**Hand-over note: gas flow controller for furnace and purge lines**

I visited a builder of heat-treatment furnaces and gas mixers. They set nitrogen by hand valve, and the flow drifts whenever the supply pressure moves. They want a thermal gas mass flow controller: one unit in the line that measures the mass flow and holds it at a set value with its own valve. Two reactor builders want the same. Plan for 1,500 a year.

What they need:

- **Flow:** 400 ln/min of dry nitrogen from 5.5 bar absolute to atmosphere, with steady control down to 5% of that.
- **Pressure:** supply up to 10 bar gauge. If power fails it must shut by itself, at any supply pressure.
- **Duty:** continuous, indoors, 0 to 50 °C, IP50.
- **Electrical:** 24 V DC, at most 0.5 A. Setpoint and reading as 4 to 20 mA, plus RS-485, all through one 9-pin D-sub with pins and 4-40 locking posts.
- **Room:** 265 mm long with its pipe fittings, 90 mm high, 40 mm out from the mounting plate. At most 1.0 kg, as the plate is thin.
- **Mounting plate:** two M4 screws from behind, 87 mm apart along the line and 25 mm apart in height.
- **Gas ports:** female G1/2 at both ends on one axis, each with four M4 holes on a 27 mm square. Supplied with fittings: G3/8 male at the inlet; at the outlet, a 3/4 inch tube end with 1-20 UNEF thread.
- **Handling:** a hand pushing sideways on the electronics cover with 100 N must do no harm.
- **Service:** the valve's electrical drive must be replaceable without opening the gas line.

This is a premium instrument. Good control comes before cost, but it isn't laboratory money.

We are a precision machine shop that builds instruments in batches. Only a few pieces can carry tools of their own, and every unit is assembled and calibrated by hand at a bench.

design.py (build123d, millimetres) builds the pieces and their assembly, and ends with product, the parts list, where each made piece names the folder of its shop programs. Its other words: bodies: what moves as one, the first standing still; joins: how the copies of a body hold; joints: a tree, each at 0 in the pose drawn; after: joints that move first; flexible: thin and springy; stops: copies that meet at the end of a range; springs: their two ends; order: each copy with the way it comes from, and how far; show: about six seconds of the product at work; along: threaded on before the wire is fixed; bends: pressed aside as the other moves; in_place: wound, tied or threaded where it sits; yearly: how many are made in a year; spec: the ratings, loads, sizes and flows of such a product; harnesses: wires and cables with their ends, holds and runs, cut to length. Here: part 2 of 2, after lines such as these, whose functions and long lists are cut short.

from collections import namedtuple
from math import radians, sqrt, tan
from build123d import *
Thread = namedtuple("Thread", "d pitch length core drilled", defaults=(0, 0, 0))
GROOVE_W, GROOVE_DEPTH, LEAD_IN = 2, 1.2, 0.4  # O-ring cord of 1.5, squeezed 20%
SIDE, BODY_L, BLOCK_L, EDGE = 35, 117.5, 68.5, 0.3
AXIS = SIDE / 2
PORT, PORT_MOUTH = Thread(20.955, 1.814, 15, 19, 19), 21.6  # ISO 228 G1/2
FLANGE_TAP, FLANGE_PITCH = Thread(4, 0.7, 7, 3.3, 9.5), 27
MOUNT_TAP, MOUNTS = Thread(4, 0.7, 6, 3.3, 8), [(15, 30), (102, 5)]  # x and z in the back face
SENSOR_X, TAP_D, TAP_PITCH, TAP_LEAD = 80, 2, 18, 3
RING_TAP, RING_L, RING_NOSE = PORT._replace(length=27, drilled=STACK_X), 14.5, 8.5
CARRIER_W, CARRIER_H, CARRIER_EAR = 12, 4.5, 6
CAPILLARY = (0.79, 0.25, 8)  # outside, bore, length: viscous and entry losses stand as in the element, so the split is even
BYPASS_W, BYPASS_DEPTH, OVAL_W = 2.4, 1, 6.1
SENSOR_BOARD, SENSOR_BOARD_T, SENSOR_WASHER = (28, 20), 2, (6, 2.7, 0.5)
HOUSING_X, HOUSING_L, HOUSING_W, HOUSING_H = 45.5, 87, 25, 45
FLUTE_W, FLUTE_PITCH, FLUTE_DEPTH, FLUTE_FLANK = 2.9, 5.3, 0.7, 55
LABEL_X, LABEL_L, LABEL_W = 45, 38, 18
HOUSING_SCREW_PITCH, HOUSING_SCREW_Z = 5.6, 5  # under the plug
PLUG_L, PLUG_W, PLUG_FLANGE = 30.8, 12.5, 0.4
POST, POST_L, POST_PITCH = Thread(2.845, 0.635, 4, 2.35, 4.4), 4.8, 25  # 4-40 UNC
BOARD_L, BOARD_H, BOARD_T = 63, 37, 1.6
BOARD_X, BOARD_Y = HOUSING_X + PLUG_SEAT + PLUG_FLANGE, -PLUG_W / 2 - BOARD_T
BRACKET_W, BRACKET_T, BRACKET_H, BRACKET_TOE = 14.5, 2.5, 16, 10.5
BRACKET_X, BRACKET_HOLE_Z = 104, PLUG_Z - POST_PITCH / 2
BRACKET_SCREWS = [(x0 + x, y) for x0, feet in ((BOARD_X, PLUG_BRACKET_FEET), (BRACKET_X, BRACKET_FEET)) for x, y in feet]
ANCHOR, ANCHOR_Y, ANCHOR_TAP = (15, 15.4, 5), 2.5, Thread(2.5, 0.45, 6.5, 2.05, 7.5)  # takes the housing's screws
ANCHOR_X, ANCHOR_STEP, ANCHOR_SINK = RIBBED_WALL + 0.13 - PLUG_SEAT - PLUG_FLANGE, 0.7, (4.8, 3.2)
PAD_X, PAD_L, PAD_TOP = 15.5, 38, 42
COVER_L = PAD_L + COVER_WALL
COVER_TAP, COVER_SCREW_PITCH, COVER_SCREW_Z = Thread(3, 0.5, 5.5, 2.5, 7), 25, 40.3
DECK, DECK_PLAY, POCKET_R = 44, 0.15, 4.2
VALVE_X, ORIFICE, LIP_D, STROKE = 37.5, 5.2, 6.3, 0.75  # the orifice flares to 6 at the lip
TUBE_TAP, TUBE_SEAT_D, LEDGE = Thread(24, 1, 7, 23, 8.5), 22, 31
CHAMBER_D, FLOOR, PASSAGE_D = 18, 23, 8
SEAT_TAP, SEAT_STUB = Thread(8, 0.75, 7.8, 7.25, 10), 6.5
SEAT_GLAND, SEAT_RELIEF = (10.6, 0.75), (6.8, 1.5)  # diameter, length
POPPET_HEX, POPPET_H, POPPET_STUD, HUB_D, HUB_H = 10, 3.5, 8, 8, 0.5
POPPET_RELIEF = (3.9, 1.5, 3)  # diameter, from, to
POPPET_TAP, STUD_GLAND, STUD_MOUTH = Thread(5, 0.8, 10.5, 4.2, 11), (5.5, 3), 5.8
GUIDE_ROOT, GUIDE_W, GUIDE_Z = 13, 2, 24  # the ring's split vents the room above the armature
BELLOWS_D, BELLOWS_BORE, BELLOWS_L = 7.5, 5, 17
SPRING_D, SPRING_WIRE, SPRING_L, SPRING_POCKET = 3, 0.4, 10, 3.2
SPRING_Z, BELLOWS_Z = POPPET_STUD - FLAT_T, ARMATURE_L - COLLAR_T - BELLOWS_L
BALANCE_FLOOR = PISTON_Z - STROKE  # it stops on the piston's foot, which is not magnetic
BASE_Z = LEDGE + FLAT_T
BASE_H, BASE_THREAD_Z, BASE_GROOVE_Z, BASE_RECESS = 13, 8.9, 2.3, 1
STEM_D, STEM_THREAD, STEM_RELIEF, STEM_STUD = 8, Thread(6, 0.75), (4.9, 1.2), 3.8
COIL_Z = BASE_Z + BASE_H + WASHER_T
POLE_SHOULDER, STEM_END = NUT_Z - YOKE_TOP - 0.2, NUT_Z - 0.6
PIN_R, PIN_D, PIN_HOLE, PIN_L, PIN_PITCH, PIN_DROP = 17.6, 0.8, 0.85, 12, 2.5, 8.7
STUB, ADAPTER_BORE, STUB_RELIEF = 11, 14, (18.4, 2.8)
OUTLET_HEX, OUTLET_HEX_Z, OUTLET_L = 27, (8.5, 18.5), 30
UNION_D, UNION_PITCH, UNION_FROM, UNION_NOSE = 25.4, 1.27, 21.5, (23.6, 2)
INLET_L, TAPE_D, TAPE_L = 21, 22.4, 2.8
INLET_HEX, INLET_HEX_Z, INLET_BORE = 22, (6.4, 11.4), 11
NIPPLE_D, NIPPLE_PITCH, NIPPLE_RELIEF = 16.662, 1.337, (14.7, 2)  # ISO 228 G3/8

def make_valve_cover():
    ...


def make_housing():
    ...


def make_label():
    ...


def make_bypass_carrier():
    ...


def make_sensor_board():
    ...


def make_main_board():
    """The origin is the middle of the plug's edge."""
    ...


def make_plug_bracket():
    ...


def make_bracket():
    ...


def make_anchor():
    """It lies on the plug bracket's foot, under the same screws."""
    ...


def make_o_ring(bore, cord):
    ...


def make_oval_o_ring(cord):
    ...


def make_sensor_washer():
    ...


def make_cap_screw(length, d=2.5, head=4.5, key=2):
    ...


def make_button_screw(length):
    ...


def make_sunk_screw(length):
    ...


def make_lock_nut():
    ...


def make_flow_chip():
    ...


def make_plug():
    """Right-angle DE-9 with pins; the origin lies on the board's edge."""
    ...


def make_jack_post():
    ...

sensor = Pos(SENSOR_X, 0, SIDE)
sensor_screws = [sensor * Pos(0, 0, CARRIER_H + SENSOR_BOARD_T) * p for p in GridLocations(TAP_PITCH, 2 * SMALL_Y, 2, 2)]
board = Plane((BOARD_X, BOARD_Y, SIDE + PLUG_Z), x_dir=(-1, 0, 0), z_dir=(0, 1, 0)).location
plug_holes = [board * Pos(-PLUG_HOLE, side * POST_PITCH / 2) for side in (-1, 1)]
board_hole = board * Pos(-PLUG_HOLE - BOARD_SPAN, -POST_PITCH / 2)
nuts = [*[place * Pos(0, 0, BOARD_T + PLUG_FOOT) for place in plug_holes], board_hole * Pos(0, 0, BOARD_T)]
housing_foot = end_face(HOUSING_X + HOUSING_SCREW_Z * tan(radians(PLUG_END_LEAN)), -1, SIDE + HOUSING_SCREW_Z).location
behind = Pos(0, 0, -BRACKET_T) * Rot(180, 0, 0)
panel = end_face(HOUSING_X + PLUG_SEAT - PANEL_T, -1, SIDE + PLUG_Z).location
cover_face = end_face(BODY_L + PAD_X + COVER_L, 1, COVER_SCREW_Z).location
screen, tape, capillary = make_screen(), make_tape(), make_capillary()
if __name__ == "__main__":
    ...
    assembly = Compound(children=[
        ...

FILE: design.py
        Pos(BODY_L + PAD_X + COVER_L / 2, 0, PAD_TOP) * make_valve_cover(),  # Valve cover-1
        *[cover_face * p * make_button_screw(6) for p in GridLocations(COVER_SCREW_PITCH, 0, 2, 1)],  # Cover screw
        *[sensor * Pos(way * TAP_PITCH / 2, 0, GROOVE_DEPTH / 2) * make_o_ring(3, 1.5) for way in (-1, 1)],  # Tap O-ring
        sensor * make_bypass_carrier(),  # Bypass carrier-1
        *[sensor * Pos(way * TAP_PITCH / 2, 0, CARRIER_H - BYPASS_DEPTH - CAPILLARY[2]) * capillary for way in (-1, 1)],  # Capillary
        sensor * Pos(0, 0, CARRIER_H - GROOVE_DEPTH / 2) * make_oval_o_ring(1.5),  # Channel O-ring-1
        sensor * Pos(0, 0, CARRIER_H) * make_sensor_board(),  # Sensor board-1
        sensor * Pos(0, 0, CARRIER_H) * make_flow_chip(),  # Flow chip-1
        *[place * make_sensor_washer() for place in sensor_screws],  # Sensor washer
        *[place * Pos(0, 0, SENSOR_WASHER[2]) * make_cap_screw(12) for place in sensor_screws],  # Sensor screw
        Pos(BOARD_X, 0, SIDE) * make_plug_bracket(),  # Plug bracket-1
        Pos(BRACKET_X, 0, SIDE) * make_bracket(),  # Bracket-1
        Pos(BOARD_X, 0, SIDE) * make_anchor(),  # Anchor-1
        *[Pos(x, y, SIDE + BRACKET_T + ANCHOR[2] - ANCHOR_SINK[1]) * make_cap_screw(8) for x, y in BRACKET_SCREWS[:2]],  # Anchor screw
        Pos(*BRACKET_SCREWS[2], SIDE + BRACKET_T) * make_cap_screw(6),  # Bracket screw-1
        board * make_main_board(),  # Main board-1
        board * Pos(0, 0, BOARD_T) * make_plug(),  # D-sub plug-1
        *[place * behind * make_sunk_screw(12) for place in plug_holes],  # Plug screw
        board_hole * behind * make_sunk_screw(10),  # Board screw-1
        *[place * make_lock_nut() for place in nuts],  # Lock nut
        Pos(HOUSING_X, 0, SIDE) * make_housing(),  # Housing-1
        *[housing_foot * p * make_cap_screw(8) for p in GridLocations(HOUSING_SCREW_PITCH, 0, 2, 1)],  # Housing screw
        *[panel * p * make_jack_post() for p in GridLocations(0, POST_PITCH, 1, 2)],  # Jack post
        Pos(HOUSING_X + LABEL_X, 0, SIDE + HOUSING_H - FLUTE_DEPTH) * make_label(),  # Label-1
    ])


def made(name, material, finish, *threads, **more):
    return {name: {"folder": name.lower().replace(" ", "_"), "material": material, "finish": finish,
                   "threads": list(threads), **more}}


def thread(male, size, start, end):
    return {"male": male, "d": size.d, "pitch": size.pitch, "from": start, "to": end}


def along_x(size, x0, x1):
    return thread(False, size, [x0, 0, AXIS], [x1, 0, AXIS])


def along_z(male, size, z0, z1, x=0):
    return thread(male, size, [x, 0, z0], [x, 0, z1])


def o_ring(size):
    return {"bought": f"ORING {size}", "material": "rubber FKM", "finish": "black rubber"}


def put(*copies, way=(0, 0, 1), travel=50):
    return {"put": list(copies), "from": way, "travel": travel}


def group(name, first, *steps):
    return {"group": name, "steps": [{"put": [first]}, *steps]}


ALUMINIUM, STAINLESS, FERRITIC = "aluminium 6061-T6", "stainless steel 316L", "stainless steel 430"
SOFT_STEEL, BRIGHT, BLUE_GREY = "free-cutting steel 11SMnPb30", "stainless steel", "#485063 anodised"
BELOW, FRONT, BEHIND, UPSTREAM, DOWNSTREAM = (0, 0, -1), (0, -1, 0), (0, 1, 0), (-1, 0, 0), (1, 0, 0)
VX = BODY_L + VALVE_X
LEAD_Z = COIL_Z - PIN_DROP + 0.7

product = {
    "name": "Thermal gas mass flow controller",
    "yearly": 1500,
    "pieces": {
        **made("Meter body", ALUMINIUM, BLUE_GREY, along_x(RING_TAP, 0, RING_TAP.length)),
        **made("Valve block", ALUMINIUM, BLUE_GREY, along_x(PORT, BLOCK_L, BLOCK_L - PORT.length),
               along_z(False, TUBE_TAP, DECK, DECK - TUBE_TAP.length, VALVE_X),
               along_z(False, SEAT_TAP, FLOOR, FLOOR - SEAT_TAP.length, VALVE_X)),
        **made("Valve cover", ALUMINIUM, "#66676b anodised"),
        **made("Housing", "ABS", "#c8231e plastic"),
        **made("Label", "PET", "white plastic"),
        # Both adapters' stubs are cut as taper R1/2, and listed by their gauge diameter
        **made("Outlet adapter", STAINLESS, BRIGHT, along_z(True, PORT, -STUB, 0),
               along_z(True, Thread(UNION_D, UNION_PITCH), UNION_FROM, OUTLET_L - UNION_NOSE[1])),
        **made("Inlet adapter", "brass C360", "brass", along_z(True, PORT, -STUB, 0),
               along_z(True, Thread(NIPPLE_D, NIPPLE_PITCH), INLET_HEX_Z[1] + NIPPLE_RELIEF[1], INLET_L)),
        **made("Element sleeve", ALUMINIUM, "aluminium"),
        **made("Spacer", ALUMINIUM, "aluminium"),
        **made("Retaining ring", STAINLESS, BRIGHT, along_z(True, RING_TAP, RING_NOSE, RING_L)),
        **made("Bypass carrier", "PPS-GF40", "black plastic"),
        **made("Sensor board", "FR4", "green plastic"),
        **made("Main board", "FR4", "green plastic"),
        **made("Plug bracket", "stainless steel 304", BRIGHT),
        **made("Bracket", "stainless steel 304", BRIGHT),
        **made("Anchor", ALUMINIUM, "aluminium"),
        **made("Seat", STAINLESS, BRIGHT, along_z(True, SEAT_TAP, -SEAT_STUB, -SEAT_RELIEF[1])),
        **made("Poppet", STAINLESS, BRIGHT, along_z(True, POPPET_TAP, POPPET_H + POPPET_RELIEF[2], POPPET_H + POPPET_STUD)),
        **made("Seat seal", "rubber FKM", "black rubber"),
        **made("Flat spring", "stainless spring steel 301", BRIGHT, flexible=True),
        **made("Armature", FERRITIC, BRIGHT, along_z(False, POPPET_TAP, STUD_GLAND[1] + 0.5, BALANCE_FLOOR)),
        **made("Closing spring", "stainless spring steel 301", BRIGHT),
        **made("Tube base", FERRITIC, BRIGHT, along_z(True, TUBE_TAP, BASE_THREAD_Z, BASE_H)),
        **made("Guide tube", STAINLESS, BRIGHT),
        **made("Balance piston", STAINLESS, BRIGHT),
        **made("Bellows", STAINLESS, BRIGHT),
        **made("Bellows collar", FERRITIC, BRIGHT),
        **made("Pole", FERRITIC, BRIGHT, along_z(True, STEM_THREAD, STEM_END + STEM_RELIEF[1], STEM_END + STEM_STUD)),
        **made("Flux washer", SOFT_STEEL, "zinc steel"),
        **made("Yoke", SOFT_STEEL, "zinc steel"),
        **made("Bobbin", "PBT-GF30", "black plastic"),
        **made("Winding", "copper winding", "copper"),
        "Screen": {"bought": "woven wire mesh filter disc 18.3 x 0.5", "material": STAINLESS, "finish": BRIGHT, "grams": 0.4},
        "Laminar element": {"bought": "stainless foil honeycomb 16.1 x 40, cells 0.5, foil 0.05", "material": STAINLESS,
                            "finish": BRIGHT, "grams": 14},
        "Capillary": {"bought": "precut capillary tube 1/32 x 0.010 inch, 8 long", "material": STAINLESS, "finish": BRIGHT,
                      "grams": 0.03},
        "Guide ring": {"bought": "split PTFE guide ring 15 x 13 x 2", "material": "PTFE", "finish": "white plastic",
                       "grams": 0.2, "flexible": True},
        "Coil wrap": {"bought": "polyester insulating tape, three turns", "material": "polyester film",
                      "finish": "yellow plastic", "grams": 0.4},
        "Coil pin": {"bought": "tinned solder terminal pin 0.8 x 12", "material": "brass C260", "finish": "nickel", "grams": 0.05},
        "Thread tape": {"bought": "PTFE thread sealing tape", "material": "PTFE", "finish": "white plastic", "grams": 0.3},
        "Flow chip": {"bought": "CMOS thermal flow sensor chip, I2C, 3.3 V 0.02 W", "finish": "black plastic", "grams": 0.01},
        "D-sub plug": {"bought": "D-sub 9 male connector, right angle, 4-40 inserts", "finish": "zinc steel", "grams": 8,
                       "threads": [thread(False, POST, [PLUG_FLANGE, y, PLUG_W / 2], [-5, y, PLUG_W / 2])
                                   for y in (-POST_PITCH / 2, POST_PITCH / 2)]},
        "Jack post": {"bought": "D-sub jack screw 4-40 UNC", "material": "brass C360", "finish": "nickel", "grams": 0.7,
                      "threads": [along_z(True, POST, 0, -POST_L), along_z(False, POST, POST_L, POST_L - POST.length)]},
        "Block screw": {"bought": "ISO4762 M4x12", "finish": BRIGHT},  # 2.5 N m, the upper two by a ball-ended key
        "Cover screw": {"bought": "ISO7380 M3x6", "finish": "zinc steel"},
        "Plug screw": {"bought": "ISO10642 M3x12", "finish": BRIGHT},
        "Board screw": {"bought": "ISO10642 M3x10", "finish": BRIGHT},
        "Lock nut": {"bought": "ISO10511 M3", "finish": BRIGHT},
        "Dowel": {"bought": "ISO2338 5x16", "finish": BRIGHT},
        "Sensor screw": {"bought": "ISO4762 M2.5x12", "finish": BRIGHT},
        "Sensor washer": {"bought": "ISO7089 M2.5", "finish": BRIGHT},
        "Anchor screw": {"bought": "ISO4762 M2.5x8", "finish": BRIGHT},
        "Housing screw": {"bought": "ISO4762 M2.5x8", "finish": BRIGHT},
        "Bracket screw": {"bought": "ISO4762 M2.5x6", "finish": BRIGHT},
        "Coil nut": {"bought": "ISO4035 M6x0.75", "finish": "zinc steel"},
        "Coil O-ring": o_ring("17x1"),  # it presses the bobbin down
        "Joint O-ring": o_ring("12x1.5"),
        "Tube O-ring": o_ring("19x1.5"),
        "Seat O-ring": o_ring("8x1"),
        "Poppet O-ring": o_ring("3.7x1"),
        "Channel O-ring": {"bought": "O-ring 16 x 1.5, laid in an oval groove", "material": "rubber FKM",
                           "finish": "black rubber", "grams": 0.2},
        "Tap O-ring": o_ring("3x1.5"),
    },
    # The balance piston counts as frame: spring and gas keep it in the pole's socket
    "bodies": {"frame": ["Meter body-1"],
               "armature": ["Armature-1", "Poppet-1", "Poppet O-ring-1", "Seat seal-1", "Guide ring-1", "Bellows collar-1"]},
    "joins": [
        # All welds are laser welds, tested with helium; the 430 is bar that is annealed for solenoids.
        ["Pole-1", "Guide tube-1", "weld"],
        ["Guide tube-1", "Tube base-1", "weld"],
        ["Bellows-1", "Balance piston-1", "weld"],  # its moving end is welded to the collar likewise
        ["Bellows collar-1", "Armature-1", "weld"],
        ["Laminar element-1", "Element sleeve-1", "press"],
        *[[f"Capillary-{n}", "Bypass carrier-1", "glue"] for n in (1, 2)],  # epoxy
        *[[f"Coil pin-{n}", "Bobbin-1", "glue"] for n in (1, 2)],  # epoxy
        *[[f"Coil pin-{n}", "Winding-1", "solder"] for n in (1, 2)],
        ["Coil wrap-1", "Winding-1", "glue"],
        ["Seat seal-1", "Poppet-1", "overmould"],  # vulcanised in
        ["Winding-1", "Bobbin-1", "glue"],  # wound on and varnished
        ["Flow chip-1", "Sensor board-1", "solder"],
        ["D-sub plug-1", "Main board-1", "solder"],
        ["Poppet-1", "Armature-1", "glue"],  # screwed in with thread lock
        ["Label-1", "Housing-1", "glue"],
    ],
    "joints": [{"name": "valve", "type": "slide", "on": "frame", "moves": "armature", "at": [VX, 0, BASE_Z + GUIDE_Z],
                "axis": [0, 0, 1], "range": [0, STROKE]}],
    "stops": [{"joint": "valve", "at": 0, "between": ["Seat seal-1", "Seat-1"]},
              {"joint": "valve", "at": STROKE, "between": ["Armature-1", "Balance piston-1"]}],
    # The flat spring's hub is clamped to the armature and its rim to the frame
    "bends": [["Flat spring-1", "Poppet-1"], ["Flat spring-1", "Armature-1"]],
    "springs": [{"copy": "Closing spring-1", "from": ["armature", [VX, 0, BASE_Z + SPRING_Z]],
                 "to": ["frame", [VX, 0, BASE_Z + SPRING_Z + SPRING_L]]},
                {"copy": "Bellows-1", "from": ["frame", [VX, 0, BASE_Z + BELLOWS_Z]],
                 "to": ["armature", [VX, 0, BASE_Z + BELLOWS_Z + BELLOWS_L]]}],
    "harnesses": [
        {"name": "Sensor", "after": "Lock nut-3",
         "ends": {"sensor": {"board": "Sensor board-1", "ref": "J1"}, "main": {"board": "Main board-1", "ref": "J2"}},
         "runs": [["sensor", 35, "main"]],
         "wires": [[net, f"sensor.{pin}", f"main.{pin}", f"AWG30 {colour}", 0.01] for pin, (net, colour) in
                   enumerate((("GND", "black"), ("+3V3", "red"), ("SDA", "blue"), ("SCL", "yellow")), 1)]},
        {"name": "Coil", "after": "@coil",
         "ends": {"coil": {"on": "Coil pin-1", "by": "solder", "at": [VX - PIN_R - PIN_D / 2, 0, LEAD_Z], "out": UPSTREAM,
                           "row": BEHIND, "pitch": PIN_PITCH},
                  "main": {"board": "Main board-1", "ref": "J3", "after": "Lock nut-3"}},
         "holds": {"tape": {"by": "tape", "on": "Valve block-1", "at": [BODY_L + 7, 0, SIDE + 0.9], "along": UPSTREAM}},
         "runs": [["coil", 14, "tape", 33, "main"]],
         "wires": [["+24V", "main.1", "coil.1", "AWG28 PTFE red", 0.35], ["COIL", "main.2", "coil.2", "AWG28 PTFE black", 0.35]]},
    ],
    "order": [
        group("tube", "Pole-1", put("Guide tube-1", way=BELOW), put("Tube base-1", way=BELOW)),
        group("sealed tube", "@tube", put("Tube O-ring-1", way=BELOW)),
        group("balance", "Balance piston-1", put("Bellows-1"), put("Bellows collar-1")),
        group("core", "Armature-1", put("@balance")),
        group("poppet", "Poppet-1", put("Seat seal-1", way=BELOW), put("Flat spring-1"), put("Poppet O-ring-1")),
        group("armature", "@core", put("Closing spring-1", way=BELOW), put("@poppet", way=BELOW), put("Guide ring-1")),
        group("coil", "Bobbin-1", put("Coil pin-1", "Coil pin-2"), {"put": ["Winding-1"], "in_place": "wound"},
              {"put": ["Coil wrap-1"], "in_place": "wound"}),
        group("valve", "Valve block-1", put("Seat O-ring-1"), put("Seat-1"), put("@armature"), put("@sealed tube"),
              put("Flux washer-1"), put("@coil"), put("Coil O-ring-1"), put("Yoke-1"), put("Coil nut-1"),
              put("Joint O-ring-1", way=UPSTREAM)),
        group("divider", "Element sleeve-1", put("Laminar element-1", way=UPSTREAM)),
        group("bypass", "Bypass carrier-1", put("Capillary-1", "Capillary-2", way=BELOW)),
        group("sensor", "Sensor board-1", put("Flow chip-1", way=BELOW)),
        group("board", "Main board-1", put("D-sub plug-1", way=BEHIND)),
        group("inlet", "Inlet adapter-1", {"put": ["Thread tape-1"], "in_place": "wound"}),
        group("outlet", "Outlet adapter-1", {"put": ["Thread tape-2"], "in_place": "wound"}),
        {"put": ["Meter body-1"]}, put("Dowel-1", "Dowel-2", way=DOWNSTREAM),
        put("@valve", way=DOWNSTREAM),
        {"put": ["Block screw-1", "Block screw-2"], "path": [[-12.5, 0, 0], [0, 0, 20]]},
        {"put": ["Block screw-3", "Block screw-4"], "path": [[12.5, 0, 0], [0, 0, -20]]},
        *[put(copy, way=UPSTREAM, travel=100) for copy in
          ("Screen-3", "@divider", "Screen-2", "Spacer-1", "Screen-1", "Retaining ring-1")],
        put("Tap O-ring-1", "Tap O-ring-2"), put("@bypass"), put("Channel O-ring-1"), put("@sensor"),
        *[put(*[f"{piece}-{n}" for n in range(1, 5)]) for piece in ("Sensor washer", "Sensor screw")],
        put("Plug bracket-1", "Bracket-1"), put("Anchor-1"), put("Anchor screw-1", "Anchor screw-2", "Bracket screw-1"),
        put("@board", way=BEHIND), put("Plug screw-1", "Plug screw-2", "Board screw-1", way=FRONT),
        put("Lock nut-1", "Lock nut-2", "Lock nut-3", way=BEHIND),
        {"put": ["Housing-1"], "path": [[-7, 0, 0], [0, 0, 50]]},
        put("Housing screw-1", "Housing screw-2", "Jack post-1", "Jack post-2", way=UPSTREAM),
        put("Valve cover-1"), put("Cover screw-1", "Cover screw-2", way=DOWNSTREAM), put("Label-1"),
        put("@inlet", way=UPSTREAM), put("@outlet", way=DOWNSTREAM),
    ],
    "show": [{"move": {"valve": lift}, "seconds": 1.5} for lift in (STROKE / 2, STROKE, STROKE / 4, 0)],
    "spec": {
        "size": [INLET_L + BODY_L + BLOCK_L + OUTLET_L, SIDE, SIDE + HOUSING_H], "grams": 900,
        "volts": 24, "watts": 6, "ip": 50, "bar": 10, "range_c": [0, 50], "meets": ["N2"],
        "wetted": ["Inlet adapter-1", "Meter body-1", "Screen-1", "Screen-2", "Screen-3", "Spacer-1", "Element sleeve-1",
                   "Laminar element-1", "Retaining ring-1", "Bypass carrier-1", "Capillary-1", "Capillary-2",
                   "Channel O-ring-1", "Sensor board-1", "Flow chip-1",
                   "Valve block-1", "Seat-1", "Seat seal-1", "Poppet-1", "Flat spring-1", "Armature-1", "Guide ring-1",
                   "Closing spring-1", "Balance piston-1", "Bellows-1", "Bellows collar-1", "Tube base-1",
                   "Guide tube-1", "Pole-1", "Outlet adapter-1", "Joint O-ring-1", "Tube O-ring-1", "Seat O-ring-1",
                   "Poppet O-ring-1", "Tap O-ring-1", "Tap O-ring-2", "Thread tape-1", "Thread tape-2"],
        "mates": [["Meter body-1", "G1/2", [0, 0, AXIS], UPSTREAM],
                  ["Valve block-1", "G1/2", [BODY_L + BLOCK_L, 0, AXIS], DOWNSTREAM],
                  ["Inlet adapter-1", "G3/8", [-INLET_L, 0, AXIS], UPSTREAM],
                  ["Outlet adapter-1", "1-20 UNEF", [BODY_L + BLOCK_L + OUTLET_L, 0, AXIS], DOWNSTREAM],
                  ["Valve block-1", f"holes {FLANGE_PITCH}", [BODY_L + BLOCK_L, 0, AXIS], DOWNSTREAM],
                  *[["Meter body-1", "M4", [x, SIDE / 2, z], BEHIND] for x, z in MOUNTS]],
        "loads": [*[{"in": copy, "bar": 10} for copy in ("Meter body-1", "Valve block-1", "Guide tube-1")],
                  {"on": "Housing-1", "newtons": 100, "way": FRONT, "at": [SENSOR_X, HOUSING_W / 2 - 1, SIDE + HOUSING_H - 1]}],
        "flows": [{"of": "nitrogen", "bar": 10, "in": [2 - INLET_L, 0, AXIS], "out": [BODY_L + BLOCK_L + OUTLET_L - 2, 0, AXIS],
                   "open": {"valve": STROKE}, "shut": {"valve": 0}}],
    },
}
